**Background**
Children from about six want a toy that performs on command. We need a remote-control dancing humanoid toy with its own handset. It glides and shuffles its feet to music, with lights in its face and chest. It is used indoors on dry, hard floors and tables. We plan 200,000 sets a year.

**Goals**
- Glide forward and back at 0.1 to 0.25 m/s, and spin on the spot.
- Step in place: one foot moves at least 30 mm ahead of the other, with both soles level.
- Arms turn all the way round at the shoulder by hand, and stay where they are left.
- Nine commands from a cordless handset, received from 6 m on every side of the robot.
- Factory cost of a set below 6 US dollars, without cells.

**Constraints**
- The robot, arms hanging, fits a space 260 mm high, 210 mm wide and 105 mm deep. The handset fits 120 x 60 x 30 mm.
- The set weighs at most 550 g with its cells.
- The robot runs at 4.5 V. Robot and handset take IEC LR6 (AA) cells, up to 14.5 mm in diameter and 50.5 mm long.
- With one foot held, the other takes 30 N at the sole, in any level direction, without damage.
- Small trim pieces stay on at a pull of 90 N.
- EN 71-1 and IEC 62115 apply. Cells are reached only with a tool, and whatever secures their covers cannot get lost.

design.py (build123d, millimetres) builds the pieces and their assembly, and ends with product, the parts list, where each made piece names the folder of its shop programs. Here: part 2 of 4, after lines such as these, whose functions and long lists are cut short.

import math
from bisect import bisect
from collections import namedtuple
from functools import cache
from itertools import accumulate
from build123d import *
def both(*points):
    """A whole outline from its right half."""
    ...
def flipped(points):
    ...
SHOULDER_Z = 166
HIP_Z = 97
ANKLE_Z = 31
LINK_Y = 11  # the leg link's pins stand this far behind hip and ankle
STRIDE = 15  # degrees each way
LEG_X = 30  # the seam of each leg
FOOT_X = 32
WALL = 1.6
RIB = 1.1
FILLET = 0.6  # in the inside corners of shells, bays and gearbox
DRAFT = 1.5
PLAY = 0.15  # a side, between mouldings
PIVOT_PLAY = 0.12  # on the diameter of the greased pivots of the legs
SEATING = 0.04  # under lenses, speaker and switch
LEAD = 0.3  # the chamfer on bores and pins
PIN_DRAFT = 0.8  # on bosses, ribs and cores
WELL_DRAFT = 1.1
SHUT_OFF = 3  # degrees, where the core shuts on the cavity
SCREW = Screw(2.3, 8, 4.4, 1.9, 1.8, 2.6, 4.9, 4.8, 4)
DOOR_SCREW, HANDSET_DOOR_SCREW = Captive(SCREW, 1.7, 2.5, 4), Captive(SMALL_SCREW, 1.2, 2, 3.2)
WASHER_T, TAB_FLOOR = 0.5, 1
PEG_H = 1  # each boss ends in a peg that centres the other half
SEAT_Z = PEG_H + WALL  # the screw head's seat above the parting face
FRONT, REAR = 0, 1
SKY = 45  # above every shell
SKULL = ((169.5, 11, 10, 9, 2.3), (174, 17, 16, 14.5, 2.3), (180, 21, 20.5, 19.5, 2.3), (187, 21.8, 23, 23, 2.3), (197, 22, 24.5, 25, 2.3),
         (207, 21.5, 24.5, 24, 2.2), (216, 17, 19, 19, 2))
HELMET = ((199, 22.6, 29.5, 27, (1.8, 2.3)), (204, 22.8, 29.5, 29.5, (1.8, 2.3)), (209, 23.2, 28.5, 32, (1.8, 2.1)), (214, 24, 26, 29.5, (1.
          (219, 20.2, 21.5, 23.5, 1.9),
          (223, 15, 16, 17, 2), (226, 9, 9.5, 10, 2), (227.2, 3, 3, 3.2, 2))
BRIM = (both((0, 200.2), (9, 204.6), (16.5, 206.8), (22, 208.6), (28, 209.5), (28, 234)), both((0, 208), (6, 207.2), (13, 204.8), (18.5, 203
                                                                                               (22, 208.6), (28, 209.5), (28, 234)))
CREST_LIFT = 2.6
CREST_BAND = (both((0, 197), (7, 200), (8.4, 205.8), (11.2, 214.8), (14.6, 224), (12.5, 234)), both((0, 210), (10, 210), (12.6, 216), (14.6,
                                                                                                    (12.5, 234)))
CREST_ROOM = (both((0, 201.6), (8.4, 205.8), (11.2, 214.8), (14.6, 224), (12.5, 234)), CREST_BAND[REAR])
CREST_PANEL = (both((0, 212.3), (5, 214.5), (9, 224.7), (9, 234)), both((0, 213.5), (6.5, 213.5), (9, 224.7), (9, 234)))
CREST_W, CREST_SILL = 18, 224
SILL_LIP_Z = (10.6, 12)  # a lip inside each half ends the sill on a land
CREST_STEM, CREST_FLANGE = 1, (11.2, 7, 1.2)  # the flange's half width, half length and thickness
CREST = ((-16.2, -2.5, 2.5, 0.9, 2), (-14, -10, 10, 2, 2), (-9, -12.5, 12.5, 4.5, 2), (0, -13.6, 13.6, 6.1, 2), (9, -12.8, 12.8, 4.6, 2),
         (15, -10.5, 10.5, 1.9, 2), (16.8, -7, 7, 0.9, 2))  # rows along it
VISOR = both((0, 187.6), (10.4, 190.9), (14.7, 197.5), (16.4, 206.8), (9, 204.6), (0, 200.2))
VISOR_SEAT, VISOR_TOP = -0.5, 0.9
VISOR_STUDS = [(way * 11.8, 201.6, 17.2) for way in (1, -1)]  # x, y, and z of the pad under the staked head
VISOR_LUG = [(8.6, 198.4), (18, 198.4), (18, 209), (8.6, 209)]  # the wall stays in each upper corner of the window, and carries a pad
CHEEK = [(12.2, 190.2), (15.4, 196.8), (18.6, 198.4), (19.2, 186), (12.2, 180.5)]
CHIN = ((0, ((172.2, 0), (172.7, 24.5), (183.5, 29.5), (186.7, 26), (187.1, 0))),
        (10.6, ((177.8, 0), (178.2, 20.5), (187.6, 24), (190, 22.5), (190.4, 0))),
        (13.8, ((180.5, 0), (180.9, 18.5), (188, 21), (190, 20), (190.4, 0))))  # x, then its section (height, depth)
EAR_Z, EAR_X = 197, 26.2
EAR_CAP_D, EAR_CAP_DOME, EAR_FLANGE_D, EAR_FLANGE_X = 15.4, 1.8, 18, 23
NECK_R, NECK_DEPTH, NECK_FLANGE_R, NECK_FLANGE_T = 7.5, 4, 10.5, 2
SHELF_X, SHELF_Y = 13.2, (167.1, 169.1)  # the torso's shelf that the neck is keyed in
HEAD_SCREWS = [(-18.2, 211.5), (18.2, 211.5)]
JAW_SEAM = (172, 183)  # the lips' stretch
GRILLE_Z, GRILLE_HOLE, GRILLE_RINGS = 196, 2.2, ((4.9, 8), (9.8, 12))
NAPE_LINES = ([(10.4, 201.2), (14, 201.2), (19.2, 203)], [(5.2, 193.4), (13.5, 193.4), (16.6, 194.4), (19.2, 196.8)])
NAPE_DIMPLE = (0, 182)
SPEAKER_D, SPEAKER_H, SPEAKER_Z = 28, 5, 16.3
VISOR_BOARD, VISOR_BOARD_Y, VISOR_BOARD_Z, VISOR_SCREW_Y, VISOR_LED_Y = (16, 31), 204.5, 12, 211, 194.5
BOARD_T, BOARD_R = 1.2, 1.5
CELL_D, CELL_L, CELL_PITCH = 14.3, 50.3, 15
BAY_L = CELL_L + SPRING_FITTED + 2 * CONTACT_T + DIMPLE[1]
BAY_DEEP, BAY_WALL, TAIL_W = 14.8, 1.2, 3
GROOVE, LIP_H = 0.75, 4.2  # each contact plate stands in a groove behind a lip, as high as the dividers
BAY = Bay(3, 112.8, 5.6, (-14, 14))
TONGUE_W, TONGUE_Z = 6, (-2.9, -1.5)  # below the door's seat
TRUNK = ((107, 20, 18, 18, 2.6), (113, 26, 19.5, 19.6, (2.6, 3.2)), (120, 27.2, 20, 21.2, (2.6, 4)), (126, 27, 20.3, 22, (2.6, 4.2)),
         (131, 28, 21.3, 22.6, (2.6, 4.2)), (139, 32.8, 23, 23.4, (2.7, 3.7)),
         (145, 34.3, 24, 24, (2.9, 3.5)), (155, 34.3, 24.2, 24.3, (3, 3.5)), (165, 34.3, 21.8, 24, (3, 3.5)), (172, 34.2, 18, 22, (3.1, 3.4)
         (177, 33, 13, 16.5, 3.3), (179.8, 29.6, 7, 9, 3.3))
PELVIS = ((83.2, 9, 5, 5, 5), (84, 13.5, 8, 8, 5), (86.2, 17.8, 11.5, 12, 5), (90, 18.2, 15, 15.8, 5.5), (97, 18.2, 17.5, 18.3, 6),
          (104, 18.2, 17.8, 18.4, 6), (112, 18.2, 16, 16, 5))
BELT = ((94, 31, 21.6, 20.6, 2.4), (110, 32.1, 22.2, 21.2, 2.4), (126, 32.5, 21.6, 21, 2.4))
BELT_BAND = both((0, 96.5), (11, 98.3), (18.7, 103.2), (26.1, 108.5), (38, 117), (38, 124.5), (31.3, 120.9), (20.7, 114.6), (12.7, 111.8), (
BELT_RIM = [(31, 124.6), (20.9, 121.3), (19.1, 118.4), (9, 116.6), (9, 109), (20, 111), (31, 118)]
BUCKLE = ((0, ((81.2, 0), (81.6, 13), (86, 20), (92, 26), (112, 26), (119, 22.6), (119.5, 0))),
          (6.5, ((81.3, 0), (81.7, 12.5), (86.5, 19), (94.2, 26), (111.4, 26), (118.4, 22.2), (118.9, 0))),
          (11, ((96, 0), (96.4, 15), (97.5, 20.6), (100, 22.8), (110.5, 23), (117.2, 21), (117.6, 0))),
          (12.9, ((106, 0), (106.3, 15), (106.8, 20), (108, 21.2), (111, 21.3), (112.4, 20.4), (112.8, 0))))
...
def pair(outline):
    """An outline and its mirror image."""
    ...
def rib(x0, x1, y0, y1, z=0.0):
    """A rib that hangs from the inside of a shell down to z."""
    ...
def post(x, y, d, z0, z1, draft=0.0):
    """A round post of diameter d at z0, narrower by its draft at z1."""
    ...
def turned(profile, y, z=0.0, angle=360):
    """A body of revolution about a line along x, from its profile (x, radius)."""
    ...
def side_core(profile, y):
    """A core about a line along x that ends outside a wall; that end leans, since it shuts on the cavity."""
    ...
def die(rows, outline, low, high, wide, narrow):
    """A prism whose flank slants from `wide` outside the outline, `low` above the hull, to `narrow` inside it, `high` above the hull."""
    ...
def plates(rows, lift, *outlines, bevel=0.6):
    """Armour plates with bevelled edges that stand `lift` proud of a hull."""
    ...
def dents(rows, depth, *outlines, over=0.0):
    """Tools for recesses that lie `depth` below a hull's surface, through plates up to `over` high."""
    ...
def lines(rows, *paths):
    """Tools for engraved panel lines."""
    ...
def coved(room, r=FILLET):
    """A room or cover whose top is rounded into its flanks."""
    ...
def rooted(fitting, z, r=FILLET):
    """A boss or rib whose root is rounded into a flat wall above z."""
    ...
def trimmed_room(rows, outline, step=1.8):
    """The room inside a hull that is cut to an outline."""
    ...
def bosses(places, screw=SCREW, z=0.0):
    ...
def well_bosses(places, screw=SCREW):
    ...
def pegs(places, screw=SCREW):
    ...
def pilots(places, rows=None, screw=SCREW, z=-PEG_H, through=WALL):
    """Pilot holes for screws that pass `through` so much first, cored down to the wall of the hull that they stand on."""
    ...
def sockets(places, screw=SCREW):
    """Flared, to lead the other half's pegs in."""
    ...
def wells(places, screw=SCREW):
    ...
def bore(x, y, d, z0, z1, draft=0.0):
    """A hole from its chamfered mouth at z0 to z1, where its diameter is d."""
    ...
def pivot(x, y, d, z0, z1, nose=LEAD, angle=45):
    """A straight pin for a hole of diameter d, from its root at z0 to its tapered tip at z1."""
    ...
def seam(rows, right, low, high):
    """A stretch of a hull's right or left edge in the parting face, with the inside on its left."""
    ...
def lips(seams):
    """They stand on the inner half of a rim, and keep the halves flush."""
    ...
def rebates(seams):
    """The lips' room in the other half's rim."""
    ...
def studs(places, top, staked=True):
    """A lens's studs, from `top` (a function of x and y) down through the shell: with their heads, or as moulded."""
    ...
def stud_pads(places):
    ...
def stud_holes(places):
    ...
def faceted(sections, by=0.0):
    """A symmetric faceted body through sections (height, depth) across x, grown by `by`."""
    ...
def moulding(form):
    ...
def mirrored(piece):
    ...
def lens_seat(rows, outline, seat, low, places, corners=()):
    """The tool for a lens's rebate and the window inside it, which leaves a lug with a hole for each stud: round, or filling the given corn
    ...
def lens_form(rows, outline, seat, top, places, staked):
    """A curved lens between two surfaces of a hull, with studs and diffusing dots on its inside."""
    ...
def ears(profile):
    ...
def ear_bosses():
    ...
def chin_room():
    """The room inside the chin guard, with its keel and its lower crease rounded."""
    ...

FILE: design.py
def head_fittings(side):
    """What stands inside a half of the head."""
    (wide, long, _), board_top = CREST_FLANGE, VISOR_BOARD_Y + VISOR_BOARD[1] / 2 + 0.1
    fittings = [rib(1 - wide, wide - 1, CREST_SILL - RIB, CREST_SILL + 0.1, SILL_LIP_Z[side])]
    for way in (1, -1):
        fittings += [rib(way * (EAR_FLANGE_X - 1.3), way * (EAR_FLANGE_X - 0.1), EAR_Z - 12, EAR_Z + 12),  # behind the ear cap
                     rib(way * (CREST_W / 2 + 0.5), way * 14, CREST_SILL - CREST_STEM + 0.16, CREST_SILL + 0.3),  # a ledge over the crest's flange
                     rib(way * (wide - 1.6), way * (wide - 0.4), CREST_SILL - 2.6, CREST_SILL - 0.4, long + 0.1)]  # a stop at its end
    if side == FRONT:
        return [*fittings, *bosses(HEAD_SCREWS), *bosses([(0, VISOR_SCREW_Y)], z=VISOR_BOARD_Z), *stud_pads(VISOR_STUDS),
                rib(2 - VISOR_BOARD[0] / 2, VISOR_BOARD[0] / 2 - 2, board_top, board_top + RIB, VISOR_BOARD_Z - BOARD_T)]  # squares the visor board
    speaker_ring = (post(0, GRILLE_Z, SPEAKER_D + 2.4, SPEAKER_Z - 1.6, SKY, -DRAFT) - post(0, GRILLE_Z, SPEAKER_D - 2, SPEAKER_Z - 2, SKY + 1, DRAFT)
                    - post(0, GRILLE_Z, SPEAKER_D + 0.3, SPEAKER_Z - 3, SPEAKER_Z, DRAFT))
    return [*fittings, *well_bosses(HEAD_SCREWS), speaker_ring]


@cache
def head_form(side):
    skull, helmet = half(SKULL, side), half(HELMET, side)
    under_brim = coved(trimmed_room(helmet, BRIM[FRONT], 3)) if side == FRONT else trimmed_room(helmet, BRIM[REAR])
    with BuildPart() as face:
        add(hull(skull))
        if side == FRONT:
            add(plates(skull, 1, *pair(CHEEK)))
        else:
            add(lines(skull, *NAPE_LINES, *map(flipped, NAPE_LINES)), mode=Mode.SUBTRACT)
            add(plates(skull, 0.5, both((3.8, 177), (3.8, 209))))
            add(post(*NAPE_DIMPLE, 1.6, height(skull, *NAPE_DIMPLE) - 0.2, SKY), mode=Mode.SUBTRACT)
    with BuildPart() as crest:
        add(hull(helmet))
        add(plates(helmet, CREST_LIFT, CREST_BAND[side], bevel=0.45))
        add(prism(BRIM[side], -1, SKY), mode=Mode.INTERSECT)
        add(die(helmet, CREST_PANEL[side], CREST_LIFT - 1, CREST_LIFT + 0.6, -0.3, -0.3) - hull(helmet, CREST_LIFT - 0.5, 0.3), mode=Mode.SUBTRACT)
    with BuildPart() as skin:
        add(face.part)
        add(crest.part)
        add(ear_bosses())
        add(slab(oblong(-NECK_R, NECK_R, SHELF_Y[0] - 1, SHELF_Y[1] + 1), 0, NECK_DEPTH))
        add(slab(oblong(-NECK_FLANGE_R, NECK_FLANGE_R, SHELF_Y[0] - PLAY - NECK_FLANGE_T, SHELF_Y[0] - PLAY), 0, NECK_DEPTH + 0.1))
        if side == FRONT:
            add(faceted(CHIN))
    with BuildPart() as room:
        add(hollow(skull))
        add(under_brim)
        add(hull(helmet, CREST_LIFT - WALL - 0.3, 0.4) & prism(CREST_ROOM[side], -1, SKY, PIN_DRAFT, by=WALL + 0.8))
        add(ears(((16, 11.2), (21.2, 11.2), (23, 10.3), (EAR_FLANGE_X + 1.3, EAR_FLANGE_D / 2 + PLAY), (EAR_FLANGE_X + 1.36, EAR_CAP_D / 2 + 0.1),
                  (EAR_X + 0.3, EAR_CAP_D / 2 + 0.1))))
        add(coved(slab(oblong(1.4 - NECK_R, NECK_R - 1.4, SHELF_Y[0] - 3, SHELF_Y[1] + 5), -0.7, NECK_DEPTH - 1.3)))  # the way for the head's wires
        if side == FRONT:
            add(chin_room())
        add(head_fittings(side), mode=Mode.SUBTRACT)
    sunk = [slab(oblong(-CREST_W / 2 - 0.05, CREST_W / 2 + 0.05, CREST_SILL, 234), -0.2, SKY, -PIN_DRAFT)]
    seams = [seam(skull, right, *JAW_SEAM) for right in (True, False)]
    if side == FRONT:
        cored = pilots(HEAD_SCREWS, helmet) + pilots([(0, VISOR_SCREW_Y)], helmet, z=VISOR_BOARD_Z, through=BOARD_T)
        sunk.append(lens_seat(skull, VISOR, VISOR_SEAT, 12, VISOR_STUDS, pair(VISOR_LUG)))
        return Form(skin.part, room.part, pegs(HEAD_SCREWS) + lips(seams), cored, sunk)
    spots = [(0, GRILLE_Z), *((r * math.sin(2 * math.pi * k / n), GRILLE_Z + r * math.cos(2 * math.pi * k / n)) for r, n in GRILLE_RINGS
                              for k in range(n))]
    sunk += [*wells(HEAD_SCREWS), *(post(x, y, GRILLE_HOLE - 0.2, SPEAKER_Z + 2, SKY, -PIN_DRAFT) for x, y in spots)]
    return Form(skin.part, room.part, (), sockets(HEAD_SCREWS) + rebates(seams), sunk)


def make_head_front():
    return moulding(head_form(FRONT))


def make_head_rear():
    return moulding(head_form(REAR))


@cache
def visor_form(staked=True):
    return lens_form(half(SKULL, FRONT), VISOR, VISOR_SEAT, VISOR_TOP, VISOR_STUDS, staked)


def make_visor():
    return moulding(visor_form())


def make_crest():
    """The dark lens on top of the helmet, with a flange under each side of its window; x across, y rearward, z up from the sill."""
    wide, long, thick = CREST_FLANGE
    front, rear = (height(half(HELMET, side), 0, CREST_SILL, CREST_LIFT) for side in (FRONT, REAR))
    with BuildPart() as crest:
        add(hull(CREST))
        add(slab(oblong(0.05 - CREST_W / 2, CREST_W / 2 - 0.05, -front - 5, rear + 5), -1, SKY), mode=Mode.INTERSECT)
        add(slab(oblong(0.05 - CREST_W / 2, CREST_W / 2 - 0.05, -long, long), -CREST_STEM - thick, 0.5, 0))
        add(slab(oblong(-wide, wide, -long, long), -CREST_STEM - thick, -CREST_STEM, 0))
        add(hull(CREST, -WALL, 3) & slab(oblong(1.4 - CREST_W / 2, CREST_W / 2 - 1.4, -front, rear), -4, SKY), mode=Mode.SUBTRACT)
    return crest.part


def make_ear_cap():
    """A domed button with a flange; z points out of the head."""
    r, side = EAR_CAP_D / 2, EAR_X - EAR_FLANGE_X
    with BuildPart() as cap:
        with BuildSketch(Plane.XZ):
            with BuildLine():
                Polyline((0, side + EAR_CAP_DOME - 1.3), (r - 1.5, side - 0.8), (r - 1.4, 0), (EAR_FLANGE_D / 2, 0), (EAR_FLANGE_D / 2, 1.2),
                         (r, 1.2), (r, side + 0.2), (r - 0.5, side + 0.7), (r - 1.6, side + 0.7))
                TangentArc((0, side + EAR_CAP_DOME), (r - 1.6, side + 0.7), tangent=(1, 0))
                Line((0, side + EAR_CAP_DOME), (0, side + EAR_CAP_DOME - 1.3))
            make_face()
        revolve(axis=Axis.Z)
    return cap.part


def bay_size(bay):
    """Half the bay's width, its upper end, and the height of its rim."""
    return bay.cells * CELL_PITCH / 2 + 0.1, bay.y + BAY_L, bay.floor + BAY_DEEP


def channels(bay):
    return [CELL_PITCH * (k - (bay.cells - 1) / 2) for k in range(bay.cells)]


def bay_outline(bay, by=0.0):
    wide, top, _ = bay_size(bay)
    return oblong(-wide - by, wide + by, bay.y - by, top + by)


def bay_box(bay):
    """The bay's walls and floor, as they stand inside the shell."""
    box = slab(bay_outline(bay, BAY_WALL), bay.floor - BAY_WALL, SKY, -PIN_DRAFT)
    return box.fillet(BAY_WALL, box.edges().group_by(Axis.Z)[0].filter_by(Axis.Y))


def bay_pocket(bay, tails, ledge=BAY_WALL - 0.4):
    """The cells' room with its dividers and lips, the door's rebate, and a slot through the floor for each contact's tail (x, at the upper end)."""
    (wide, top, rim), dividers = bay_size(bay), [x - CELL_PITCH / 2 for x in channels(bay)[1:]]
    with BuildPart() as pocket:
        add(slab(bay_outline(bay), bay.floor, rim + 1, -PIN_DRAFT))
        fillet(pocket.edges().group_by(Axis.Z)[1], FILLET)
        split(bisect_by=Plane.XY.offset(bay.floor + LIP_H))
        for x0, x1 in zip([-wide, *(x + RIB / 2 for x in dividers)], [*(x - RIB / 2 for x in dividers), wide]):
            channel = slab(oblong(x0, x1, bay.y + GROOVE + RIB, top - GROOVE - RIB), bay.floor, bay.floor + LIP_H, -PIN_DRAFT)
            add(channel.fillet(FILLET, channel.edges().sort_by(Axis.Z)[:-4]))
        add([slab(oblong(1.5 - wide, wide - 1.5, y, y + GROOVE), bay.floor, bay.floor + LIP_H, -PIN_DRAFT) for y in (bay.y, top - GROOVE)])
        add(slab(oblong(-wide - ledge - 0.9, wide + ledge + 0.9, bay.y - BAY_WALL - 0.5, top + BAY_WALL + 0.5), rim, SKY, -PIN_DRAFT))
        for x, upper in tails:
            y = top - GROOVE if upper else bay.y
            add(slab(oblong(x - TAIL_W / 2 - PLAY, x + TAIL_W / 2 + PLAY, y, y + GROOVE), bay.floor - BAY_WALL - 0.1, bay.floor + 0.5, 0))
    return pocket.part


def tongue_notches(bay, y, way):
    """The door's tongues pass through the bay's end wall at y, and reach under the shell."""
    rim = bay_size(bay)[2]
    return [slab(oblong(x - TONGUE_W / 2 - 0.4, x + TONGUE_W / 2 + 0.4, *sorted((y - way * 0.3, y + way * (BAY_WALL + 0.25)))),
                 rim + TONGUE_Z[0] - 1, rim + 0.1, -SHUT_OFF) for x in bay.tongues]


def tongue_pads(bay, y, way):
    return [rib(x - TONGUE_W / 2 - 1.4, x + TONGUE_W / 2 + 1.4, *sorted((y + way, y + way * 3.8)), bay_size(bay)[2] + TONGUE_Z[1] + PLAY)
            for x in bay.tongues]


def tongues(bay, y, way):
    """A door's two cranked tongues, with z from the door's seat."""
    return [slab(oblong(x - TONGUE_W / 2, x + TONGUE_W / 2, *sorted((y + way * 0.35, y + way * reach))), TONGUE_Z[0], z, 0) for x in bay.tongues
            for reach, z in ((BAY_WALL + 0.3, 0.5), (2.9, TONGUE_Z[1]))]


def door_tab(y0, y1, width, z0, z1, draft):
    """A tab from y0 with a round end about y1."""
    return slab(oblong(-width / 2, width / 2, *sorted((y0, y1))), z0, z1, draft) + post(0, y1, width - 0.02, z0, z1, draft)


def door_pilot(captive, y, z):
    """The recess for a door screw's washer under a tab that lies at z, and the pilot hole below it."""
    screw = captive.screw
    return (post(0, y, captive.washer_d + 2 * PLAY, z - WASHER_T - 0.1, z + 1, -PIN_DRAFT)
            + post(0, y, screw.pilot - 0.2, z + TAB_FLOOR - screw.length - 0.8, z, -PIN_DRAFT))

def torso_skin(side):
    trunk, pelvis, belt = half(TRUNK, side), half(PELVIS, side), half(BELT, side)
    with BuildPart() as skin:
        add(hull(trunk))
        if side == REAR:
            add(dents(trunk, 0.5, *pair(SWITCH_POCKET)) + lines(trunk, *pair(COLLAR_LINE)), mode=Mode.SUBTRACT)
        add(plates(trunk, 0.6, *pair(BELLY_BAND)))
        add(plates(trunk, 0.9, *pair(BELT_RIM), *pair(RIB_PAD[side])))
        if side == FRONT:
            add(plates(trunk, COLLAR_LIFT, COLLAR[FRONT], bevel=0.4))
            add(plates(trunk, 0.6, THROAT))
            add(plates(trunk, 1.3, BELLY_PLATE))
        else:
            add(plates(trunk, COLLAR_LIFT, *pair(COLLAR[REAR]), bevel=0.4))
        add(hull(pelvis))
        add(hull(belt) & prism(BELT_BAND, -1, SKY))
        add(faceted(BUCKLE if side == FRONT else LOIN))
        if side == REAR:
            add(slab(bay_outline(BAY, BAY_WALL + 0.4), 3, bay_size(BAY)[2] + 0.3))
    return skin.part


def chest_fittings():
    """What stands inside the front half."""
    return [*bosses(TORSO_SCREWS),
            *stud_pads(CHEST_STUDS + WINDOW_STUDS),
            *(rib(x, 1.12 * x, y - 1.7, y + 1.7) for x, y in TORSO_SCREWS[:2]),  # ties to the side wall
            rib(-SHELF_X, SHELF_X, *SHELF_Y),
            slab(SWITCH_PROP, 0, SKY, -PIN_DRAFT),
            slab(about((0, RECEIVER_Y), RECEIVER, PLAY + RIB), RECEIVER_Z - RECEIVER[2] - LEAD, SKY, -PIN_DRAFT)]  # the receiver's nest


def back_fittings():
    """What stands inside the rear half."""
    wide, top, rim = bay_size(BAY)
    switch_ends = [SWITCH_AT[1] + way * (SWITCH[1] / 2 + 0.3) for way in (1, -1)]
    return [*well_bosses(TORSO_SCREWS),
            *tongue_pads(BAY, top, 1),
            rib(-wide, wide, top + 0.8, top + BAY_WALL + 1.7, rim - 1),  # joins the bay's end wall to the shell, behind the door's rebate
            bay_box(BAY),
            slab(oblong(-SHELF_X, SHELF_X, *SHELF_Y), 0, BAY.floor - 0.5, 0),
            post(0, DOOR_SCREW_Y, SCREW.boss, rim - SCREW.length - 1, SKY, -PIN_DRAFT),
            rib(-6.2, 6.2, DOOR_RECESS_Y - 6.2, BAY.y - 0.5, rim - WALL),  # under the door's tab
            *bosses(CARRIER_SCREWS, z=CARRIER_EAR[1]),
            *(rib(x - RIB / 2, x + RIB / 2, PELVIS[0][0], y, CARRIER_EAR[1] + 0.5) for x, y in CARRIER_SCREWS),  # tie these bosses to the floor
            *(rib(wide + 0.6, SHOULDER_SEAT_X + 0.6, y - RIB, y + RIB, SWITCH_Z - 3) for y in switch_ends)]  # the switch's cradle


def board_posts():
    """They stand on the back of the cell bay, and carry the main board."""
    return [rooted(post(*at, d, -MAIN_BOARD_Z, BAY.floor, -PIN_DRAFT), BAY.floor - BAY_WALL)
            for places, d in ((MAIN_SCREWS, SCREW.boss), (MAIN_PROPS, 2.6)) for at in places]


def torso_room(side):
    trunk = half(TRUNK, side)
    with BuildPart() as room:
        add(hollow(trunk))
        add(hollow(half(PELVIS, side)))
        add(coved(trimmed_room(half(BELT, side), BELT_BAND)))
        add(faceted(BUCKLE[:3] if side == FRONT else LOIN, -WALL))
        if side == FRONT:
            add(hull(trunk, COLLAR_LIFT - WALL - 0.1, 0.4) & prism(CHEST_ROOM, 14, SKY, SHUT_OFF))
        seats = [rib(way * x0, way * (x1 - 0.6), y - r - 2.2, y + r + 2.2) for way in (1, -1) for x0, x1, y, r in TORSO_BEARINGS]
        add(seats + (chest_fittings() if side == FRONT else back_fittings()), mode=Mode.SUBTRACT)
    return room.part


def shoulder_seat(way):
    """The shoulder's bore, flared at the seam where the friction ring lies."""
    (wider, deep, angle), start = RING_RELIEF, SHOULDER_SEAT_X - 0.8
    flare = both((SHOULDER_R + wider, -0.2), (SHOULDER_R + wider - (deep + 0.2) * math.tan(math.radians(angle)), deep))
    section = Face(Wire.make_polygon([(way * (start + 0.1), SHOULDER_Z + y, z) for y, z in flare]))
    bore = side_core(((way * start, SHOULDER_R), (way * (SHOULDER_X + 0.1), SHOULDER_R)), SHOULDER_Z)
    return bore + Solid.extrude(section, (way * (RING_X + RING[1] / 2 - start), 0, 0))


def torso_seats(side):
    """The openings in the rim, for head, neck, shoulders, hips and thighs."""
    under_belt = prism(BELT_BAND, -1, SKY / 3, SHUT_OFF, by=-0.5)
    return [hull(half(SKULL, side), PLAY, 0.2),
            slab(oblong(-NECK_R - PLAY, NECK_R + PLAY, SHELF_Y[0] - 0.6, SHELF_Y[1] + 1), -0.3, NECK_DEPTH + PLAY, 0),
            *(shoulder_seat(way) for way in (1, -1)),
            *(side_core([(way * x, HIP_R + PLAY) for x in (HIP_SEAT_X - 0.8, HIP_X + 0.1)], HIP_Z) for way in (1, -1)),
            *(side_core([(way * x, THIGH_R) for x in (LEG_X, HIP_X + 1)], HIP_Z) & under_belt for way in (1, -1))]


def torso_seams():
    return [path for right in (seam(half(TRUNK, FRONT), True, *FLANK_SEAM), YOKE_SEAM) for path in pair(right)]


@cache
def torso_front_form():
    trunk, mouth = half(TRUNK, FRONT), RECEIVER_Z - RECEIVER[2] - LEAD
    nest = about((0, RECEIVER_Y), RECEIVER, PLAY)  # hot-melt holds the receiver in it
    cored = [*torso_seats(FRONT),
             faceted(CHIN, PLAY) & hull(trunk, 0.7),
             *pilots(TORSO_SCREWS[:2], trunk),
             *pilots(TORSO_SCREWS[2:], half(BELT, FRONT)),
             slab(nest, RECEIVER_Z, mouth, -PIN_DRAFT) + slab(inset(nest, -LEAD - 0.1), mouth - 0.1, mouth + LEAD, 45)]
    sight = post(0, RECEIVER_Y, 4.6, RECEIVER_Z, BELT_WINDOW_Z + 0.1, -RECEIVER_SIGHT)
    sunk = [lens_seat(trunk, CHEST_LENS, CHEST_SEAT, 14, CHEST_STUDS),
            prism(BELT_WINDOW, BELT_WINDOW_Z, SKY, -PIN_DRAFT, by=-0.1).fuse(sight, *stud_holes(WINDOW_STUDS)),
            post(*BELLY_DIMPLE, 1.4, height(trunk, *BELLY_DIMPLE) + 0.5, SKY)]
    prop = slab(SWITCH_PROP, 0, SWITCH[2] + 2 * SEATING - SWITCH_Z)
    return Form(torso_skin(FRONT), torso_room(FRONT), [*pegs(TORSO_SCREWS), prop, *lips(torso_seams())], cored, sunk)


@cache
def torso_rear_form():
    _, top, rim = bay_size(BAY)
    r = LINK_ROD.d / 2 + 0.05
    rod_slot = slab(about((0, HIP_Z), (2 * HIP_X, 2 * r), 0.6), -0.2, LINK_Y, SHUT_OFF)
    rod_seat = turned(((-HIP_X, r), (HIP_X, r)), HIP_Z, LINK_Y)
    cored = [*torso_seats(REAR), *sockets(TORSO_SCREWS), *rebates(torso_seams()), rod_slot + rod_seat,
             slab(about(SWITCH_AT, SWITCH, PLAY), SWITCH_Z - 4, SWITCH_Z, 0),
             *pilots(MAIN_SCREWS, z=-MAIN_BOARD_Z, through=BOARD_T),
             *pilots(CARRIER_SCREWS, z=CARRIER_EAR[1], through=CARRIER_EAR[1] - CARRIER_EAR[0])]
    pocket = bay_pocket(BAY, [(way * CELL_PITCH, upper) for way in (1, -1) for upper in (False, True)])
    tab_recess = door_tab(BAY.y, DOOR_RECESS_Y, DOOR_TAB_W + 0.6, rim, SKY, -PIN_DRAFT)
    lever_window = slab(about(SWITCH_AT, (SWITCH_LEVER[0], SWITCH_LEVER[1] + SWITCH_TRAVEL), 0.4), SWITCH_Z - 2, SKY, -PIN_DRAFT)
    sunk = [*wells(TORSO_SCREWS), pocket.fuse(*tongue_notches(BAY, top, 1), tab_recess, door_pilot(DOOR_SCREW, DOOR_SCREW_Y, rim)), lever_window,
            post(*SPARE_HOLE, 12, SKY, -PIN_DRAFT)]
    return Form(torso_skin(REAR), torso_room(REAR), board_posts(), cored, sunk)


def make_torso_front():
    return moulding(torso_front_form())


def make_torso_rear():
    return moulding(torso_rear_form())


@cache
def chest_lens_form(staked=True):
    return lens_form(half(TRUNK, FRONT), CHEST_LENS, CHEST_SEAT, CHEST_TOP, CHEST_STUDS, staked)


def make_chest_lens():
    return moulding(chest_lens_form())


def make_belt_window(staked=True):
    """Its flat back lies on z = 0."""
    with BuildPart() as window:
        add(hull(WINDOW_DOME))
        add(prism(BELT_WINDOW, -1, SKY / 4), mode=Mode.INTERSECT)
        add(studs([(x, y, z - BELT_WINDOW_Z - SEATING) for x, y, z in WINDOW_STUDS], lambda x, y: 0.5, staked))
    return window.part


def make_battery_door():
    """z is measured from the door's seat on the bay's rim."""
    wide, top, rim = bay_size(BAY)
    outline, crown = bay_outline(BAY, BAY_WALL + 0.3), max(row[3] for row in DOOR)
    with BuildPart() as face:
        add(hull(DOOR))
        add(lines(DOOR, DOOR_COLLAR_LINE, *DOOR_LINES, *map(flipped, DOOR_LINES)), mode=Mode.SUBTRACT)
        add(plates(DOOR, 0.6, *pair(DOOR_STRAP)))
        add(plates(DOOR, 1.5, BACKPACK))
        add(die(DOOR, BACKPACK_DENT, -0.3, 2.1, -0.5, -0.5) - hull(DOOR, 0.3, 0.3), mode=Mode.SUBTRACT)
        add([slab(stud, crown - 0.8, crown + 2.1, 8) for stud in (BACKPACK_STUD, *pair(SIDE_STUD))])
        add([slab(oblong(-4.6, 4.6, y - 0.4, y + 0.4), crown - 0.6, crown + 0.8, 5) for y in BACKPACK_VENTS])
        add(slab(outline, rim, SKY), mode=Mode.INTERSECT)
        add(hollow(DOOR) & slab(oblong(-wide, wide, BAY.y + 2.4, top - 2.4), rim - 1, SKY), mode=Mode.SUBTRACT)
        add([rib(1.6 - wide, wide - 1.6, y - RIB / 2, y + RIB / 2, BAY.floor + BAY_DEEP - 0.1) & hull(DOOR, -WALL / 2)
             for y in (BAY.y + 12, top - 6)])  # these hold cells of up to 14.5 down
    with BuildPart() as door:
        add(Pos(0, 0, -rim) * face.part)
        add(door_tab(BAY.y - 0.5, DOOR_SCREW_Y, DOOR_TAB_W, 0, DOOR_TAB_T, 0))
        add(tongues(BAY, top, 1))
        with Locations((0, DOOR_SCREW_Y, DOOR_TAB_T)):
            CounterBoreHole(SCREW.clear / 2, SCREW.well / 2, DOOR_TAB_T - TAB_FLOOR, DOOR_TAB_T + 1)
    return door.part


@cache
def arm_form(side):
    pauldron, upper, fore, cuff, palm, fingers, thumb = (half(rows, side) for rows in (PAULDRON, UPPER_ARM, FOREARM, CUFF, PALM, FINGERS, THUMB))
    wrist = Pos(*CUFF_AT) * Rot(0, 0, CUFF_TILT)
    start, rim, end, flange = SPIGOT_FLANGE
    shaft, groove = SHOULDER_R - 0.2, 0.67 * RING[1]
    with BuildPart() as armour:
        add(hull(pauldron))
        add(plates(pauldron, 0.5, PAULDRON_TAB))
        add(plates(pauldron, 1, PAULDRON_RIM))
        add(plates(pauldron, 1.7, PAULDRON_STRIP, bevel=0.35))
        add(prism(PAULDRON_EDGE, -1, SKY), mode=Mode.INTERSECT)
        if side == REAR:
            add(post(*PAULDRON_DIMPLE, 1.6, height(pauldron, *PAULDRON_DIMPLE) - 0.6, SKY), mode=Mode.SUBTRACT)
    with BuildPart() as gauntlet:
        add(hull(fore))
        add(lines(fore, *FOREARM_LINES[side]), mode=Mode.SUBTRACT)
        if side == FRONT:
            add(dents(fore, 0.5, ELBOW_PAD), mode=Mode.SUBTRACT)
        add(plates(fore, 0.7, FOREARM_BAND))
        add(prism(FOREARM_EDGE[side], -1, SKY), mode=Mode.INTERSECT)
    with BuildPart() as hand:
        add(hull(fingers))
        add(lines(fingers, *FINGER_LINES), mode=Mode.SUBTRACT)
        add(plates(fingers, 0.6, KNUCKLE_BAR))
        add(hull(thumb).cut(*lines(thumb, THUMB_LINE)))
        add(hull(palm))
    with BuildPart() as skin:
        add(hull(upper))
        add(armour.part)
        add(gauntlet.part)
        add(wrist * hull(cuff))
        add(hand.part)
        add(turned(((start, RING[0] / 2), (rim, flange), (end - 0.1, flange), (end, shaft), (RING_X - groove, shaft),
                    (RING_X - groove + 0.05, RING[0] / 2), (RING_X + groove - 0.05, RING[0] / 2),
                    (RING_X + groove, shaft), (SHOULDER_X + 2, shaft)), SHOULDER_Z, angle=180))
    with BuildPart() as room:
        add(hollow(upper))
        add(coved(trimmed_room(pauldron, PAULDRON_EDGE)))
        add(coved(trimmed_room(fore, FOREARM_EDGE[side])))
        add(wrist * coved(hollow(cuff)))
        for rows in (palm, fingers, thumb):
            add(hollow(rows))
        add(side_core(((SHOULDER_X + 4, SPIGOT_BORE), (start - 0.1, SPIGOT_BORE)), SHOULDER_Z))
        roots = [rib(SHOULDER_X + 1, SPIGOT_RIB_X, y - RIB / 2, y + RIB / 2) for y in (SHOULDER_Z - SPIGOT_RIBS, SHOULDER_Z + SPIGOT_RIBS)]
        add(roots + (bosses(ARM_SCREWS) if side == FRONT else well_bosses(ARM_SCREWS)), mode=Mode.SUBTRACT)
    seams = [seam(half(rows, side), *stretch) for rows, *stretch in ARM_SEAMS]
    if side == FRONT:
        cored = [hole for place, rows in zip(ARM_SCREWS, (pauldron, upper, palm)) for hole in pilots([place], rows)]
        return Form(skin.part, room.part, pegs(ARM_SCREWS) + lips(seams), cored)
    return Form(skin.part, room.part, (), sockets(ARM_SCREWS) + rebates(seams), wells(ARM_SCREWS))


@cache
def make_left_arm_front():
    return moulding(arm_form(FRONT))


@cache
def make_right_arm_rear():
    return moulding(arm_form(REAR))


def make_right_arm_front():
    return mirrored(make_left_arm_front())


def make_left_arm_rear():
    return mirrored(make_right_arm_rear())


def thigh_slot():
    """The window for the link's head; its lower edge is the stop of the backward stride."""
    along, across = Vector(1, 0).rotate(Axis.Z, -STRIDE), Vector(0, -1).rotate(Axis.Z, -STRIDE)
    stop = Vector(0, HIP_Z) + along * LINK_Y + across * (LINK_HEAD_D / 2 - 0.08)
    front, rear = (tuple(stop + along * reach)[:2] for reach in (-4.1, 1.5))
    return [front, rear, (rear[0] + 1.2, SLOT_FOOT), (22, SLOT_FOOT - 0.3), (22, 107.4), (9.5, 105.3), (6.8, 103.8), (5.3, 101), (HIP_R + 0.75, HIP_Z)]


def hip_flange():
    """The flange that holds the leg in the pelvis, and on it the lever whose ball lies in the rocker's window."""
    r, neck, middle = HIP_FLANGE_D / 2, LEVER_W / 2, Plane.XY.offset(HIP_FLANGE_Z + HIP_FLANGE_T / 2)
    with BuildPart() as flange:
        with Locations(middle * Pos(0, HIP_Z + LEVER_L)):
            Sphere((BALL_D - PIVOT_PLAY) / 2, rotation=(0, 0, 90))
        with Locations(middle * Pos(0, HIP_Z)):
            Box(2 * r, 2 * (LEVER_L + BALL_TOP), HIP_FLANGE_T, mode=Mode.INTERSECT)
        with BuildSketch(middle), Locations((0, HIP_Z)):
            Circle(r)
            Polygon(*both((0, 0), (0.8 * r, 0.6 * r), (neck, LEVER_L - neck), (neck, LEVER_L)), align=None)
        extrude(amount=HIP_FLANGE_T / 2, both=True)
    return flange.part


def hip_bore():
    """The axle's bore in the inner half, with the channel for the motor's wires in front of it: its flared stretch, and its straight land in the flange."""
    (wide, deep), d, top = WIRE_WAY, HIP_AXLE.d + PIVOT_PLAY, HIP_FLANGE_Z + HIP_FLANGE_T
    land, channel = top - LEAD - HIP_LAND, oblong(-d / 2 - deep, -d / 4, HIP_Z - wide / 2, HIP_Z + wide / 2)
    return (post(0, HIP_Z, d, land, 6, -PIN_DRAFT) + slab(channel, land, 6.5, -PIN_DRAFT),
            bore(0, HIP_Z, d, top, land) + slab(channel, land, top + 0.05, -PIN_DRAFT))


def knee_disc(side):
    """The outer one has a sunk ring and a notched rim."""
    with BuildPart() as knee:
        add(post(0, 0, KNEE_DISC_D + side, 9.6, KNEE_DEPTH[side], 10))
        if side == OUTER:
            with BuildSketch(Plane.XY.offset(KNEE_DEPTH[OUTER])):
                Circle(4.3)
                Circle(1.5, mode=Mode.SUBTRACT)
                with PolarLocations(KNEE_DISC_D / 2 - 1, KNEE_NOTCHES, 180 / KNEE_NOTCHES):
                    Rectangle(3, 0.7)
            extrude(amount=-0.5, mode=Mode.SUBTRACT)
    return Pos(0, KNEE_Z) * knee.part

def leg_fittings(side):
    """What stands inside a leg's half."""
    face = ANKLE_FACE + PLAY + (FOOT_X - LEG_X) * (1 if side == OUTER else -1)
    ankle = post(0, ANKLE_Z, ANKLE_PIN_D + 1.6, face, SKY, -PIN_DRAFT) + pivot(0, ANKLE_Z, ANKLE_PIN_D, face + 0.5, face - ANKLE_PIN_L)
    ankle -= post(0, ANKLE_Z, ANKLE_PIN_D - 2.4, face - 4, height(half(SHIN, side), 0, ANKLE_Z, -WALL) - 0.3, PIN_DRAFT)
    if side == INNER:
        return [ankle, *well_bosses(LEG_SCREWS)]
    return [ankle, *bosses(LEG_SCREWS), post(0, HIP_Z, HIP_BOSS_D, HIP_BOSS_Z, SKY, -PIN_DRAFT),
            rib(-RIB / 2, RIB / 2, KNEE_Z, THIGH[-1][0], HIP_BOSS_Z + 1)]  # ties the axle's boss to the knee's


@cache
def leg_form(side):
    thigh, shin, pad = half(THIGH, side), half(SHIN, side), half(KNEE_PAD, side)
    hem = Plane((0, SHIN[0][0] + WALL + 0.5, 0), z_dir=(0, 1, -math.tan(math.radians(SHUT_OFF))))
    with BuildPart() as skirt:
        add(hull(shin))
        for k, guard in enumerate(SHIN_GUARDS, 1):
            add(plates(shin, k * GUARD_LIFT, guard, bevel=0.3))
        if side == OUTER:
            add(plates(shin, 1.4, SHIN_STRIPE))
            add(plates(shin, 1.9, *(disc(0, y, d + 1.2) for y, d in SHIN_DOTS), bevel=0.3))
            add(dents(shin, -0.8, *(oblong(-LOUVRE_W / 2, LOUVRE_W / 2, y - 0.7, y + 0.7) for y in LOUVRES), over=1.4), mode=Mode.SUBTRACT)
        for rows in SHIN_PLATES:
            add(hull(half(rows, side)))
        add(prism(SKIRT_EDGE, -1, SKY, PIN_DRAFT), mode=Mode.INTERSECT)
    with BuildPart() as skin:
        add(hull(thigh))
        add(lines(thigh, THIGH_LINE, *([THIGH_STEP] if side == OUTER else [])), mode=Mode.SUBTRACT)
        if side == OUTER:
            add([split(dent, Plane.XY.offset(THIGH_PANEL_DEPTH), mode=Mode.PRIVATE) for dent in dents(thigh, 0.35, THIGH_PANEL)], mode=Mode.SUBTRACT)
        add(plates(thigh, 0.7, KNEE_BAND))
        add(skirt.part)
        add(hull(pad))
        add(hull(half(KNEE_JEWEL, side)))
        add(knee_disc(side))
        if side == INNER:
            add(post(0, HIP_Z, 2 * HIP_R, 7, HIP_FLANGE_Z))
            add(hip_flange())
    with BuildPart() as room:
        add(hollow(thigh))
        add(hollow(shin, SHUT_OFF).split(hem))  # below the skirt the core shuts on the cavity
        add(hollow(pad))
        add(leg_fittings(side), mode=Mode.SUBTRACT)
    seams = [seam(half(rows, side), *stretch) for rows, *stretch in LEG_SEAMS]
    if side == OUTER:
        axle_bore = bore(0, HIP_Z, HIP_AXLE.d + PIVOT_PLAY, HIP_BOSS_Z, HIP_AXLE.length / 2 - LEG_X + 0.6, 0.6)
        cored = [*pilots(LEG_SCREWS[:1], thigh), *pilots(LEG_SCREWS[1:], shin), axle_bore]
        return Form(skin.part, room.part, pegs(LEG_SCREWS) + lips(seams), cored)
    flare, land = hip_bore()
    return Form(skin.part, room.part, (), [*sockets(LEG_SCREWS), *rebates(seams), slab(inset(thigh_slot(), -0.05), -0.3, SLOT_Z), flare],
                [*wells(LEG_SCREWS), slab(thigh_slot(), SLOT_Z, SKY, -PIN_DRAFT), land])


@cache
def make_left_leg_outer():
    return moulding(leg_form(OUTER))


@cache
def make_right_leg_inner():
    return moulding(leg_form(INNER))


def make_right_leg_outer():
    return mirrored(make_left_leg_outer())


def make_left_leg_inner():
    return mirrored(make_right_leg_inner())


def make_leg_link():
    """The rear bar of the leg's parallelogram; z = 0 is its middle plane."""
    with BuildPart() as link:
        with BuildSketch():
            Polygon(*stroke(LINK_PATH, LINK_W)[::-1], align=None)
            with Locations(LINK_PATH[-1]):
                Circle(LINK_EYE_D / 2)
        extrude(amount=LINK_T / 2, both=True)
        add([post(*LINK_PATH[0], LINK_HEAD_D, 0, way * LINK_HEAD_W / 2, PIN_DRAFT) for way in (1, -1)])
        for at, d, reach in ((LINK_PATH[0], LINK_ROD.d + PIVOT_PLAY, LINK_HEAD_W / 2), (LINK_PATH[-1], LINK_PIN_D, LINK_T / 2)):
            add([bore(*at, d, way * reach, 0) for way in (1, -1)], mode=Mode.SUBTRACT)
    return link.part


def make_hip_carrier():
    """Holds the hip axle and the links' rod, which lie along z; x runs rearward, y is up, and the rocker's post stands on top."""
    front, back, low, high = CARRIER_EAR
    seat = LEVER_L - ROCKER_T / 2 - 0.2
    web = [(0.1 - HIP_HUB[0] / 2, 0), (0, -4.2), (front + 0.3, low + 0.5), (back - 0.5, low + 0.5), (back - 0.5, -4), (LINK_Y + 2.4, 2), (5.5, seat),
           (0.1 - HIP_HUB[0] / 2, seat)]
    with BuildPart() as carrier:
        with BuildSketch():
            Polygon(*web, align=None)
        extrude(amount=CARRIER_WEB / 2, both=True)
        add(Rot(-90, 0, 0) * pivot(0, 0, ROCKER_POST_D, HIP_HUB[0] / 2 - 2, POST_TOP))
        for way in (1, -1):
            add([post(x, 0, d, 0, way * reach, PIN_DRAFT) for x, (d, reach) in ((0, HIP_HUB), (LINK_Y, ROD_HUB))])
            add(slab(oblong(front, back, low, high), 0, way * CARRIER_EAR_W / 2, 0.5))
        with BuildSketch(Plane.YZ.offset(front - 0.5)):  # each ear has a notch for its screw
            with Locations(*[(y - HIP_Z, x + math.copysign(3, x)) for x, y in CARRIER_SCREWS]):
                SlotCenterToCenter(6, SCREW.clear, rotation=90)
        extrude(amount=back - front + 1, mode=Mode.SUBTRACT)
        add(Rot(-90, 0, 0) * post(0, 0, SCREW.pilot, POST_TOP + 0.1, POST_TOP - SCREW.length - 0.8, PIN_DRAFT), mode=Mode.SUBTRACT)
        for x, steel, (_, reach) in ((0, HIP_AXLE, HIP_HUB), (LINK_Y, LINK_ROD, ROD_HUB)):
            add([bore(x, 0, steel.d - PRESS, way * reach, 0) for way in (1, -1)], mode=Mode.SUBTRACT)
    return carrier.part


def make_rocker():
    """Ties the legs to swing in opposite senses: each leg's ball lies in one of its windows. z = 0 is its middle plane."""
    (hub, end), (before, past) = ROCKER_W, ROCKER_WINDOW
    tip = ROCKER_ARM + past + 2
    with BuildPart() as rocker:
        with BuildSketch() as plan:
            Polygon(*both((0, -hub / 2), (ROCKER_POST_D / 2, -hub / 2), (tip, -end / 2), (tip, end / 2), (ROCKER_POST_D / 2, hub / 2), (0, hub / 2)), align=None)
            fillet([v for v in plan.vertices() if abs(v.X) > ROCKER_ARM], 2)
            with GridLocations(2 * ROCKER_ARM + past - before, 0, 2, 1):
                RectangleRounded(before + past, BALL_D, 0.5, mode=Mode.SUBTRACT)
            Circle(ROCKER_POST_D / 2, mode=Mode.SUBTRACT)
        extrude(amount=ROCKER_T / 2, both=True)
        chamfer([edge for face in rocker.faces().filter_by(Plane.XY) for wire in face.inner_wires() for edge in wire.edges()], LEAD)
    return rocker.part


def gear_centres():
    """The three compound gears and the axle, each a centre distance behind the one that drives it."""
    centres = [MOTOR_AT]
    for z, teeth in zip(GEAR_HEIGHTS, (MOTOR_TEETH, PINION_TEETH, PINION_TEETH, PINION_TEETH)):
        centres.append((centres[-1][0] + math.sqrt((MODULE * (teeth + WHEEL_TEETH) / 2) ** 2 - (z - centres[-1][1]) ** 2), z))
    return centres[1:]


def wheel_face(stage):
    """The outer face of a stage's wheel, above the case's parting face."""
    return GEAR_STEP * (4 - stage)


def upright(points):
    """A foot's hulls are lofted along it: this turns an outline into their frame."""
    return [(-z, u) for u, z in points]


def sole_edge(by):
    """What the chamfer round the sole leaves."""
    plan = [(u, wide) for u, _, wide, _ in FOOT]
    plan = [(plan[0][0] - 0.4, 0), *plan, (plan[-1][0] + 0.6, 0), *((u, -wide) for u, wide in reversed(plan))]
    return Rot(-90, 0, 0) * ruled(*(ring(plan, by + SOLE_CHAMFER + SOLE_Z - min(z, 8), z, 4) for z in (0.3, 8, SKY)))


def shoe_rows():
    return tuple((u, -top, top - 2 * FOOT_WIDEST, wide, n) for u, top, wide, n in FOOT)


@cache
def foot_skin():
    shoe = shoe_rows()
    instep = tuple((u, -top, -bottom, wide, 4) for u, bottom, top, wide in INSTEP)
    lying, sole = Rot(0, 0, -90), oblong(-60, 60, SOLE_Z, 50)
    with BuildPart() as skin:
        add(lying * hull(shoe))
        add([lying * s for s in lines(shoe, upright(TOE_LINE), upright(HEEL_LINE))], mode=Mode.SUBTRACT)
        add([lying * s for s in plates(shoe, 0.45, *map(upright, (*WELTS, SOLE_LUG)))])
        add(slab(sole, 0, SKY), mode=Mode.INTERSECT)
        add(sole_edge(0), mode=Mode.INTERSECT)
        add(lying * hull(instep))
        add(post(0, ANKLE_Z, ANKLE_PIN_D + 4, ANKLE_FACE - 2.4, ANKLE_FACE))
    with BuildPart() as room:
        add(lying * hollow(shoe))
        add(slab(inset(sole, WALL), -1, SKY), mode=Mode.INTERSECT)
        add(sole_edge(1.4 * WALL), mode=Mode.INTERSECT)
        add(lying * hollow(instep))
    return skin.part, room.part


def foot_fittings(side):
    """What stands inside a foot's half."""
    eye = FOOT_X - LINK_X + LINK_T / 2
    fittings = [*(post(*at, AXLE_D + 2.5, BEARING_X, SKY, -WELL_DRAFT) for at in (gear_centres()[-1], ROLLER_AT)),  # bearings
                post(*LUG_AT, LUG_PIN_D + 1, LUG_X + 0.1, SKY, -WELL_DRAFT),  # the gearbox hangs on this post and its pin
                post(*LUG_AT, LUG_PIN_D + 0.04, LUG_X + 0.5, LUG_X - 2.6, WELL_DRAFT),
                post(0, ANKLE_Z, ANKLE_PIN_D + 2.8, ANKLE_FACE - 3.3, SKY, -WELL_DRAFT),  # the ankle's bush
                *(rib(u - 1.7 - side, u + 1.7 + side, SOLE_Z + 0.5, z) for u, z in FOOT_SCREWS[:1])]  # ties the toe's boss to the sole
    if side == OUTER:
        return [*fittings, *bosses(FOOT_SCREWS), post(LINK_Y, ANKLE_Z, LINK_PIN_D + 2.2, 0, SKY, -PIN_DRAFT)]
    return [*fittings, *well_bosses(FOOT_SCREWS),
            post(LINK_Y, ANKLE_Z, LINK_PIN_D + 2, eye + PLAY, SKY, -WELL_DRAFT),  # the link's post and its pin
            pivot(LINK_Y, ANKLE_Z, LINK_PIN_D, eye + 0.5, eye - LINK_T - 2.4, 2.4, 5)]


@cache
def foot_form(side):
    skin, plain_room = foot_skin()
    axle, link_z = gear_centres()[-1], FOOT_X - LINK_X
    with BuildPart() as room:
        add(plain_room)
        add(foot_fittings(side), mode=Mode.SUBTRACT)
    bores = [bore(*at, AXLE_D + RUN, BEARING_X, AXLE_L / 2 + 0.2) for at in (axle, ROLLER_AT)]
    seams = [*([(y, -x) for x, y in seam(shoe_rows(), False, *ends)] for ends in FOOT_SEAMS), [(u, SOLE_Z) for u in SOLE_SEAM]]
    windows = [slab(oblong(at[0] - reach, at[0] + reach, SOLE_Z - 0.7, SOLE_Z + WALL + 1), -0.3, wide, SHUT_OFF)
               for at, reach, wide in ((axle, *WHEEL_WINDOW), (ROLLER_AT, ROLLER_D / 2 + 0.6, BEARING_X - 0.05))]
    ankle = bore(0, ANKLE_Z, ANKLE_PIN_D, ANKLE_FACE, ANKLE_FACE - 4)
    if side == OUTER:
        reach = link_z - LINK_T / 2 - PLAY
        sleeve = post(LINK_Y, ANKLE_Z, LINK_PIN_D + 2.1, 0, -reach, 0.7)  # it goes over the link's pin, and keeps the link on it
        sleeve_bore = post(LINK_Y, ANKLE_Z, LINK_PIN_D, -reach - 0.2, 15, PIN_DRAFT)
        return Form(skin, room.part, [*pegs(FOOT_SCREWS), sleeve, *lips(seams)], [*bores, *windows, *pilots(FOOT_SCREWS), sleeve_bore], [ankle])
    notch = slab(inset(ANKLE_NOTCH, -0.4), -0.3, link_z + LINK_T / 2 + 0.5, SHUT_OFF)
    toe_well, heel_well = wells(FOOT_SCREWS)
    heel_notch = Pos(*FOOT_SCREWS[1]) * Rot(0, 0, HEEL_LIP_ANGLE) * slab(oblong(0, 8, 0.1 - SCREW.well / 2, SCREW.well / 2 - 0.1), HEEL_LIP_Z,
                                                                         SKY - 1, -PIN_DRAFT)
    return Form(skin, room.part, (), [*bores, *windows, *sockets(FOOT_SCREWS), *rebates(seams), notch], [ankle, toe_well, heel_well + heel_notch])


@cache
def make_left_foot_outer():
    return moulding(foot_form(OUTER))


@cache
def make_right_foot_inner():
    return moulding(foot_form(INNER))


def make_right_foot_outer():
    return mirrored(make_left_foot_outer())


def make_left_foot_inner():
    return mirrored(make_right_foot_inner())


def can(x, y, by, z0, z1):
    """The motor's outline, `by` larger at z0 and drafted toward z1."""
    return post(x, y, MOTOR_D + 2 * by, z0, z1, PIN_DRAFT) & slab(oblong(x - MOTOR_D, x + MOTOR_D, y - MOTOR_FLATS / 2 - by,
                                                                         y + MOTOR_FLATS / 2 + by), z0 - 0.01, z1 + 1)


def gate_well(deep=GATE_WELL[1]):
    """A sunk ring that gives room to the vestige of a gear's gate."""
    wide = GATE_WELL[0]
    return revolved(*((GATE_R + x, z) for x, z in both((wide / 2, 0), (wide / 2 - deep / 2, deep))))


@cache
def gear_case_form():
    """The deep half of the gearbox: a cover for each wheel, one step lower than the last."""
    centres, face = gear_centres(), MOTOR_FACE_X - CASE_X
    covers = [(*MOTOR_AT, MODULE * (MOTOR_TEETH + 2 + 2 * SHIFT) + 0.7, wheel_face(0) + HEADROOM),
              *((*at, GEAR_ROOM_D, wheel_face(k) + HEADROOM) for k, at in enumerate(centres))]
    seat = SHAFT_L - WALL + 0.2
    with BuildPart() as skin:
        add(coved(can(*MOTOR_AT, 1.5, 0, face + CASE_WALL), CASE_WALL))
        add([coved(post(x, y, d + 2 * CASE_WALL + 0.3, 0, top + CASE_WALL, PIN_DRAFT), CASE_WALL) for x, y, d, top in covers])
        add([post(*at, AXLE_D + 2.6, 0, seat + 1, PIN_DRAFT) for at in centres[:3]])
        add([post(*at, SCREW.boss + 0.2, 0, SCREW.length - 0.6, PIN_DRAFT) for at in CASE_SCREWS])
        add(post(*LUG_AT, LUG_PIN_D + 3.8, 0, LUG_X - CASE_X, PIN_DRAFT))
    with BuildPart() as room:
        add(coved(can(*MOTOR_AT, 0.15, -0.4, face)))
        rooms = [coved(post(x, y, d + 0.3, -0.5, top, PIN_DRAFT)) for x, y, d, top in covers]
        collars = [post(*at, THRUST_D, wheel_face(k) + END_PLAY, wheel_face(k) + 1) for k, at in enumerate(centres)]
        add([rooms[0], *(own - collar for own, collar in zip(rooms[1:], collars))])  # each collar is cut back to the room of the wheel before it
    cored = [*pilots(CASE_SCREWS), *(bore(*at, AXLE_D + SLIP, wheel_face(k) + END_PLAY, seat) for k, at in enumerate(centres[:3]))]
    sunk = [post(*MOTOR_AT, PINION_HUB_D + 0.8, wheel_face(0), SKY), post(*centres[3], AXLE_D + RUN, wheel_face(3), SKY),
            post(*LUG_AT, LUG_PIN_D + 0.05, LUG_X - CASE_X - 5.6, SKY, -PIN_DRAFT)]
    return Form(skin.part, room.part, pegs(CASE_SCREWS), cored, sunk)


@cache
def gear_lid_form():
    """The flat half of the gearbox, with the motor's cup; x runs forward."""
    centres, screws, (motor, lug) = flipped(gear_centres())[::-1], flipped(CASE_SCREWS), flipped([LUG_AT, MOTOR_AT])
    floor, bores = MOTOR_L - MOTOR_FACE_X + CASE_X + 0.1, (AXLE_D, AXLE_D, AXLE_D, JOURNAL_D)
    with BuildPart() as skin:
        add(coved(can(*motor, 1.5, 0, floor + CASE_WALL), CASE_WALL))
        add([post(*at, GEAR_ROOM_D + 2 * CASE_WALL + 0.3, 0, CASE_WALL + 0.2) for at in centres])
        add([post(*at, d + 2.4, 0, LID_H) for at, d in zip(centres, bores)])
        add([post(*at, SCREW.boss + 1.4, 0, SEAT_Z) for at in screws])
        add(post(*lug, LUG_PIN_D + 3.8, 0, LUG_X + CASE_X, PIN_DRAFT))
    ends = [wheel_face(k) - GEAR_W - GEAR_STEP * (k < 3) - END_PLAY for k in range(4)]
    collars = [post(*at, THRUST_D + d - AXLE_D, 0, -end, PIN_DRAFT) for at, d, end in zip(centres, bores, ends)]
    collars[0] &= slab(oblong(centres[0][0] - 5, centres[0][0] + 0.4, 0, 30), 0.1, -ends[0] - 1)  # halved, to pass the motor
    for k in (0, 1):  # cut back to the room of the next wheel
        collars[k] -= post(*centres[k + 1], GEAR_ROOM_D - 0.1, 0.1, -ends[k] - 1, -PIN_DRAFT)
    cored = [*sockets(screws), *(bore(*at, AXLE_D + SLIP, -end, WALL) for at, end in zip(centres[:3], ends)),
             bore(*centres[3], JOURNAL_D + RUN, -ends[3], CASE_WALL), Pos(*centres[3]) * gate_well(LID_RELIEF)]
    sunk = [*(post(*at, SCREW.clear, PEG_H, SKY) for at in screws), post(*centres[3], JOURNAL_D + RUN, CASE_WALL, SKY),
            post(*motor, MOTOR_BOSS[0] + 0.1, floor - 0.3, SKY),
            post(*lug, LUG_PIN_D - 0.1, CASE_WALL, SKY, -PIN_DRAFT), *(post(motor[0] + way * MOTOR_TAB_X, motor[1], 3, floor - 0.3, SKY)
                                                                       for way in (1, -1))]
    return Form(skin.part, coved(can(*motor, 0.36, -0.4, floor)), collars, cored, sunk)


def make_gear_case():
    return moulding(gear_case_form())


def make_gear_lid():
    return moulding(gear_lid_form())


def teeth_face(count, shift):
    """Involute teeth of 20 degrees, with one on +x."""
    pressure, pitch = math.radians(20), MODULE * count / 2
    base, root, tip = pitch * math.cos(pressure), pitch - (1.25 - shift) * MODULE, pitch + (1 + shift) * MODULE
    involute = lambda a: math.tan(a) - a
    half_angle = lambda r: (MODULE * (math.pi / 2 + 2 * shift * math.tan(pressure))
                            - BACKLASH) / (2 * pitch) + involute(pressure) - involute(math.acos(min(base / r, 1)))
    low = max(base, root)
    at = lambda r, way, tooth: Vector(r, 0).rotate(Axis.Z, math.degrees(2 * math.pi * tooth / count + way * half_angle(r)))
    edges = []
    for k in range(count):
        for way in (1, -1):
            edges.append(Edge.make_three_point_arc(*(at(r, way, k) for r in (low, 0.6 * low + 0.4 * tip, tip))))
            if low > root:
                edges.append(Edge.make_line(at(root, way, k), at(low, way, k)))
        edges += [Edge.make_line(at(tip, 1, k), at(tip, -1, k)), Edge.make_line(at(root, 1, k), at(root, -1, k + 1))]
    with BuildSketch() as teeth:
        make_face(edges)
    return teeth.sketch


def make_motor_pinion():
    """Its hub lies below z = 0, and the floor of its bore stops on the motor's shaft."""
    floor = wheel_face(0) - (MOTOR_FACE_X - CASE_X + MOTOR_SHAFT_L)
    with BuildPart() as pinion:
        extrude(teeth_face(MOTOR_TEETH, SHIFT), GEAR_W + 0.2, dir=(0, 0, 1))
        add(post(0, 0, PINION_HUB_D, 0, floor - PINION_FLOOR, PIN_DRAFT))
        add(bore(0, 0, AXLE_D - PRESS, GEAR_W + 0.2, floor), mode=Mode.SUBTRACT)
    return pinion.part


def through_bore(d, z0, z1):
    return [bore(0, 0, d, z, (z0 + z1) / 2) for z in (z0, z1)]


def make_compound_gear():
    with BuildPart() as gear:
        extrude(teeth_face(WHEEL_TEETH, -SHIFT), GEAR_W, dir=(0, 0, 1))
        extrude(teeth_face(PINION_TEETH, SHIFT), GEAR_W + GEAR_STEP, dir=(0, 0, 1))
        add([bore(0, 0, AXLE_D + RUN, 0, GEAR_W + GEAR_STEP), gate_well()], mode=Mode.SUBTRACT)
    return gear.part


def make_axle_gear():
    with BuildPart() as gear:
        extrude(teeth_face(WHEEL_TEETH, -SHIFT), GEAR_W, dir=(0, 0, 1))
        add([*through_bore(AXLE_D - PRESS, 0, GEAR_W), gate_well()], mode=Mode.SUBTRACT)
    return gear.part


def shaft(steel):
    with BuildPart() as wire:
        Cylinder(steel.d / 2, steel.length)
        chamfer(wire.edges().filter_by(GeomType.CIRCLE), steel.chamfer)
        if steel.collar:
            add(post(0, 0, *steel.collar))
    return wire.part


def make_gear_shaft():
    return shaft(GEAR_SHAFT)


def make_axle():
    """Knurled under its gear and wheel."""
    return shaft(AXLE)


def make_roller_shaft():
    return shaft(ROLLER_SHAFT)


def make_hip_axle():
    """Knurled under the carrier."""
    return shaft(HIP_AXLE)


def make_link_rod():
    """Knurled under the carrier."""
    return shaft(LINK_ROD)


def wheel_rim(shrunk=1.0):
    """The wheel's outside, with its ridge."""
    r, top = HUB_D / 2 / shrunk, (HUB_D / 2 + RIDGE_H) / shrunk
    upper = [(top, RIDGE_W / 2 - RIDGE_H * 1.4), (r, RIDGE_W / 2), (r, WHEEL_W / 2), (0, WHEEL_W / 2)]
    return revolved(*((x, -z) for x, z in reversed(upper)), *upper)


def make_wheel():
    with BuildPart() as wheel:
        add(wheel_rim())
        for way in (1, -1):
            with BuildSketch(Plane.XY.offset(way * WHEEL_W / 2)):
                Circle(HUB_D / 2 - 1.3)
                Circle(AXLE_D / 2 + 1.6, mode=Mode.SUBTRACT)
            extrude(amount=-way * (WHEEL_W - WALL) / 2, mode=Mode.SUBTRACT)
        add(through_bore(AXLE_D - PRESS, -WHEEL_W / 2, WHEEL_W / 2), mode=Mode.SUBTRACT)
    return wheel.part


def make_tyre():
    with BuildPart() as tyre:
        Cylinder(WHEEL_D / 2, WHEEL_W)
        fillet(tyre.edges().filter_by(GeomType.CIRCLE), 0.8)
        add(wheel_rim(1 + TYRE_STRETCH), mode=Mode.SUBTRACT)
    return tyre.part


def make_roller():
    """Slightly crowned, so that it leaves its mould both ways."""
    tube, end = AXLE_D / 2 + 1.4, ROLLER_W / 2
    with BuildPart() as roller:
        with BuildSketch(Plane.XZ):
            Polygon(((AXLE_D + RUN) / 2, 0), (AXLE_D / 2 + 0.2, -end), (tube, -end), (tube + 0.1, -end + 0.6), (ROLLER_D / 2 - 0.2, -end + 0.6),
                    (ROLLER_D / 2, 0),
                    (ROLLER_D / 2 - 0.2, end - 0.6), (tube + 0.1, end - 0.6), (tube, end), (AXLE_D / 2 + 0.2, end), align=None)
        revolve(axis=Axis.Z)
    return roller.part


def key_outlines():
    turn = lambda points, k: [(x * c - y * s, KEY_Y + x * s + y * c) for c, s in [((1, 0), (0, 1), (-1, 0), (0, -1))[k]] for x, y in points]
    return [disc(0, KEY_Y, MODE_KEY_D + 0.3), *(turn(CROSS_KEY, k) for k in range(4)), *(turn(corner, k) for corner in pair(CORNER_KEY)
                                                                                         for k in (0, 2))]


def key_pads():
    r, (x, y) = KEY_PADS
    return [(u, KEY_Y + v) for u, v in ((0, 0), (0, r), (-r, 0), (0, -r), (r, 0), (x, y), (-x, -y), (-x, y), (x, -y))]

def handset_skin(side):
    edge = HANDSET_EDGE[side]
    face = edge[-1][0]
    with BuildPart() as skin:
        add(ruled(*(ring(HANDSET, by, z) for z, by in edge)))
        add([ruled(*(ring(o, by, z, 1.2) for z, by in ((0, 0), (face - 2.6, 0.25), (face + 0.6, 1.1)))) for o in pair(GRIP)])
        dimples = [prism(o, face - 0.1, face + 1, -20, step=1.2) for o in pair(GRIP_DENT)]
        grooves = [slab(o, face - 0.3, face + 1, 0) for path in ((WAIST_LINE,), (WAIST_LINE[:2], BACK_LINE))[side] for o in pair(stroke(path, 0.5))]
        add([*dimples, *grooves, *(slab(o, face - 0.4, face + 1, -20) for o in pair(CORNER_DENT))], mode=Mode.SUBTRACT)
        add([slab(o, 0, HANDSET_EDGE[FRONT][-1][0] - 1.6) for o in pair(HOOD_NUB)])
        if side == FRONT:
            add(ruled(*(ring(HOOD, by, z, 1.2) for z, by in ((0, 0), (face - 0.6, 0.15), (face + 1.2, 1)))))
            add(prism(KEY_PANEL, face - 0.3, face + 0.5, 30, step=1.2))
            add([prism(o, face - 0.3, face + 0.35, 30, step=1.2) for o in pair(PANEL_STRIPE)])
            add([slab(oblong(-11, 11, y - 0.25, y + 0.25), face + 0.05, face + 1, 0) for y in PANEL_LINES], mode=Mode.SUBTRACT)
            add(prism(PANEL_BAR, face - 0.2, face + 0.7, 30, step=1.2))
            add([slab(o, face - 0.2, face + 0.6, 25) for o in (PANEL_BADGE, BUMPER)])
            add([prism(o, face - 0.5, face + 1, -20, step=1) for path in FINGER_SLOTS for o in pair(stroke(path, 2.4))], mode=Mode.SUBTRACT)
        else:
            add(slab(oblong(-11.4, 11.4, 100.6, HOOD[3][1] - 0.3), 0, 6))
    return skin.part
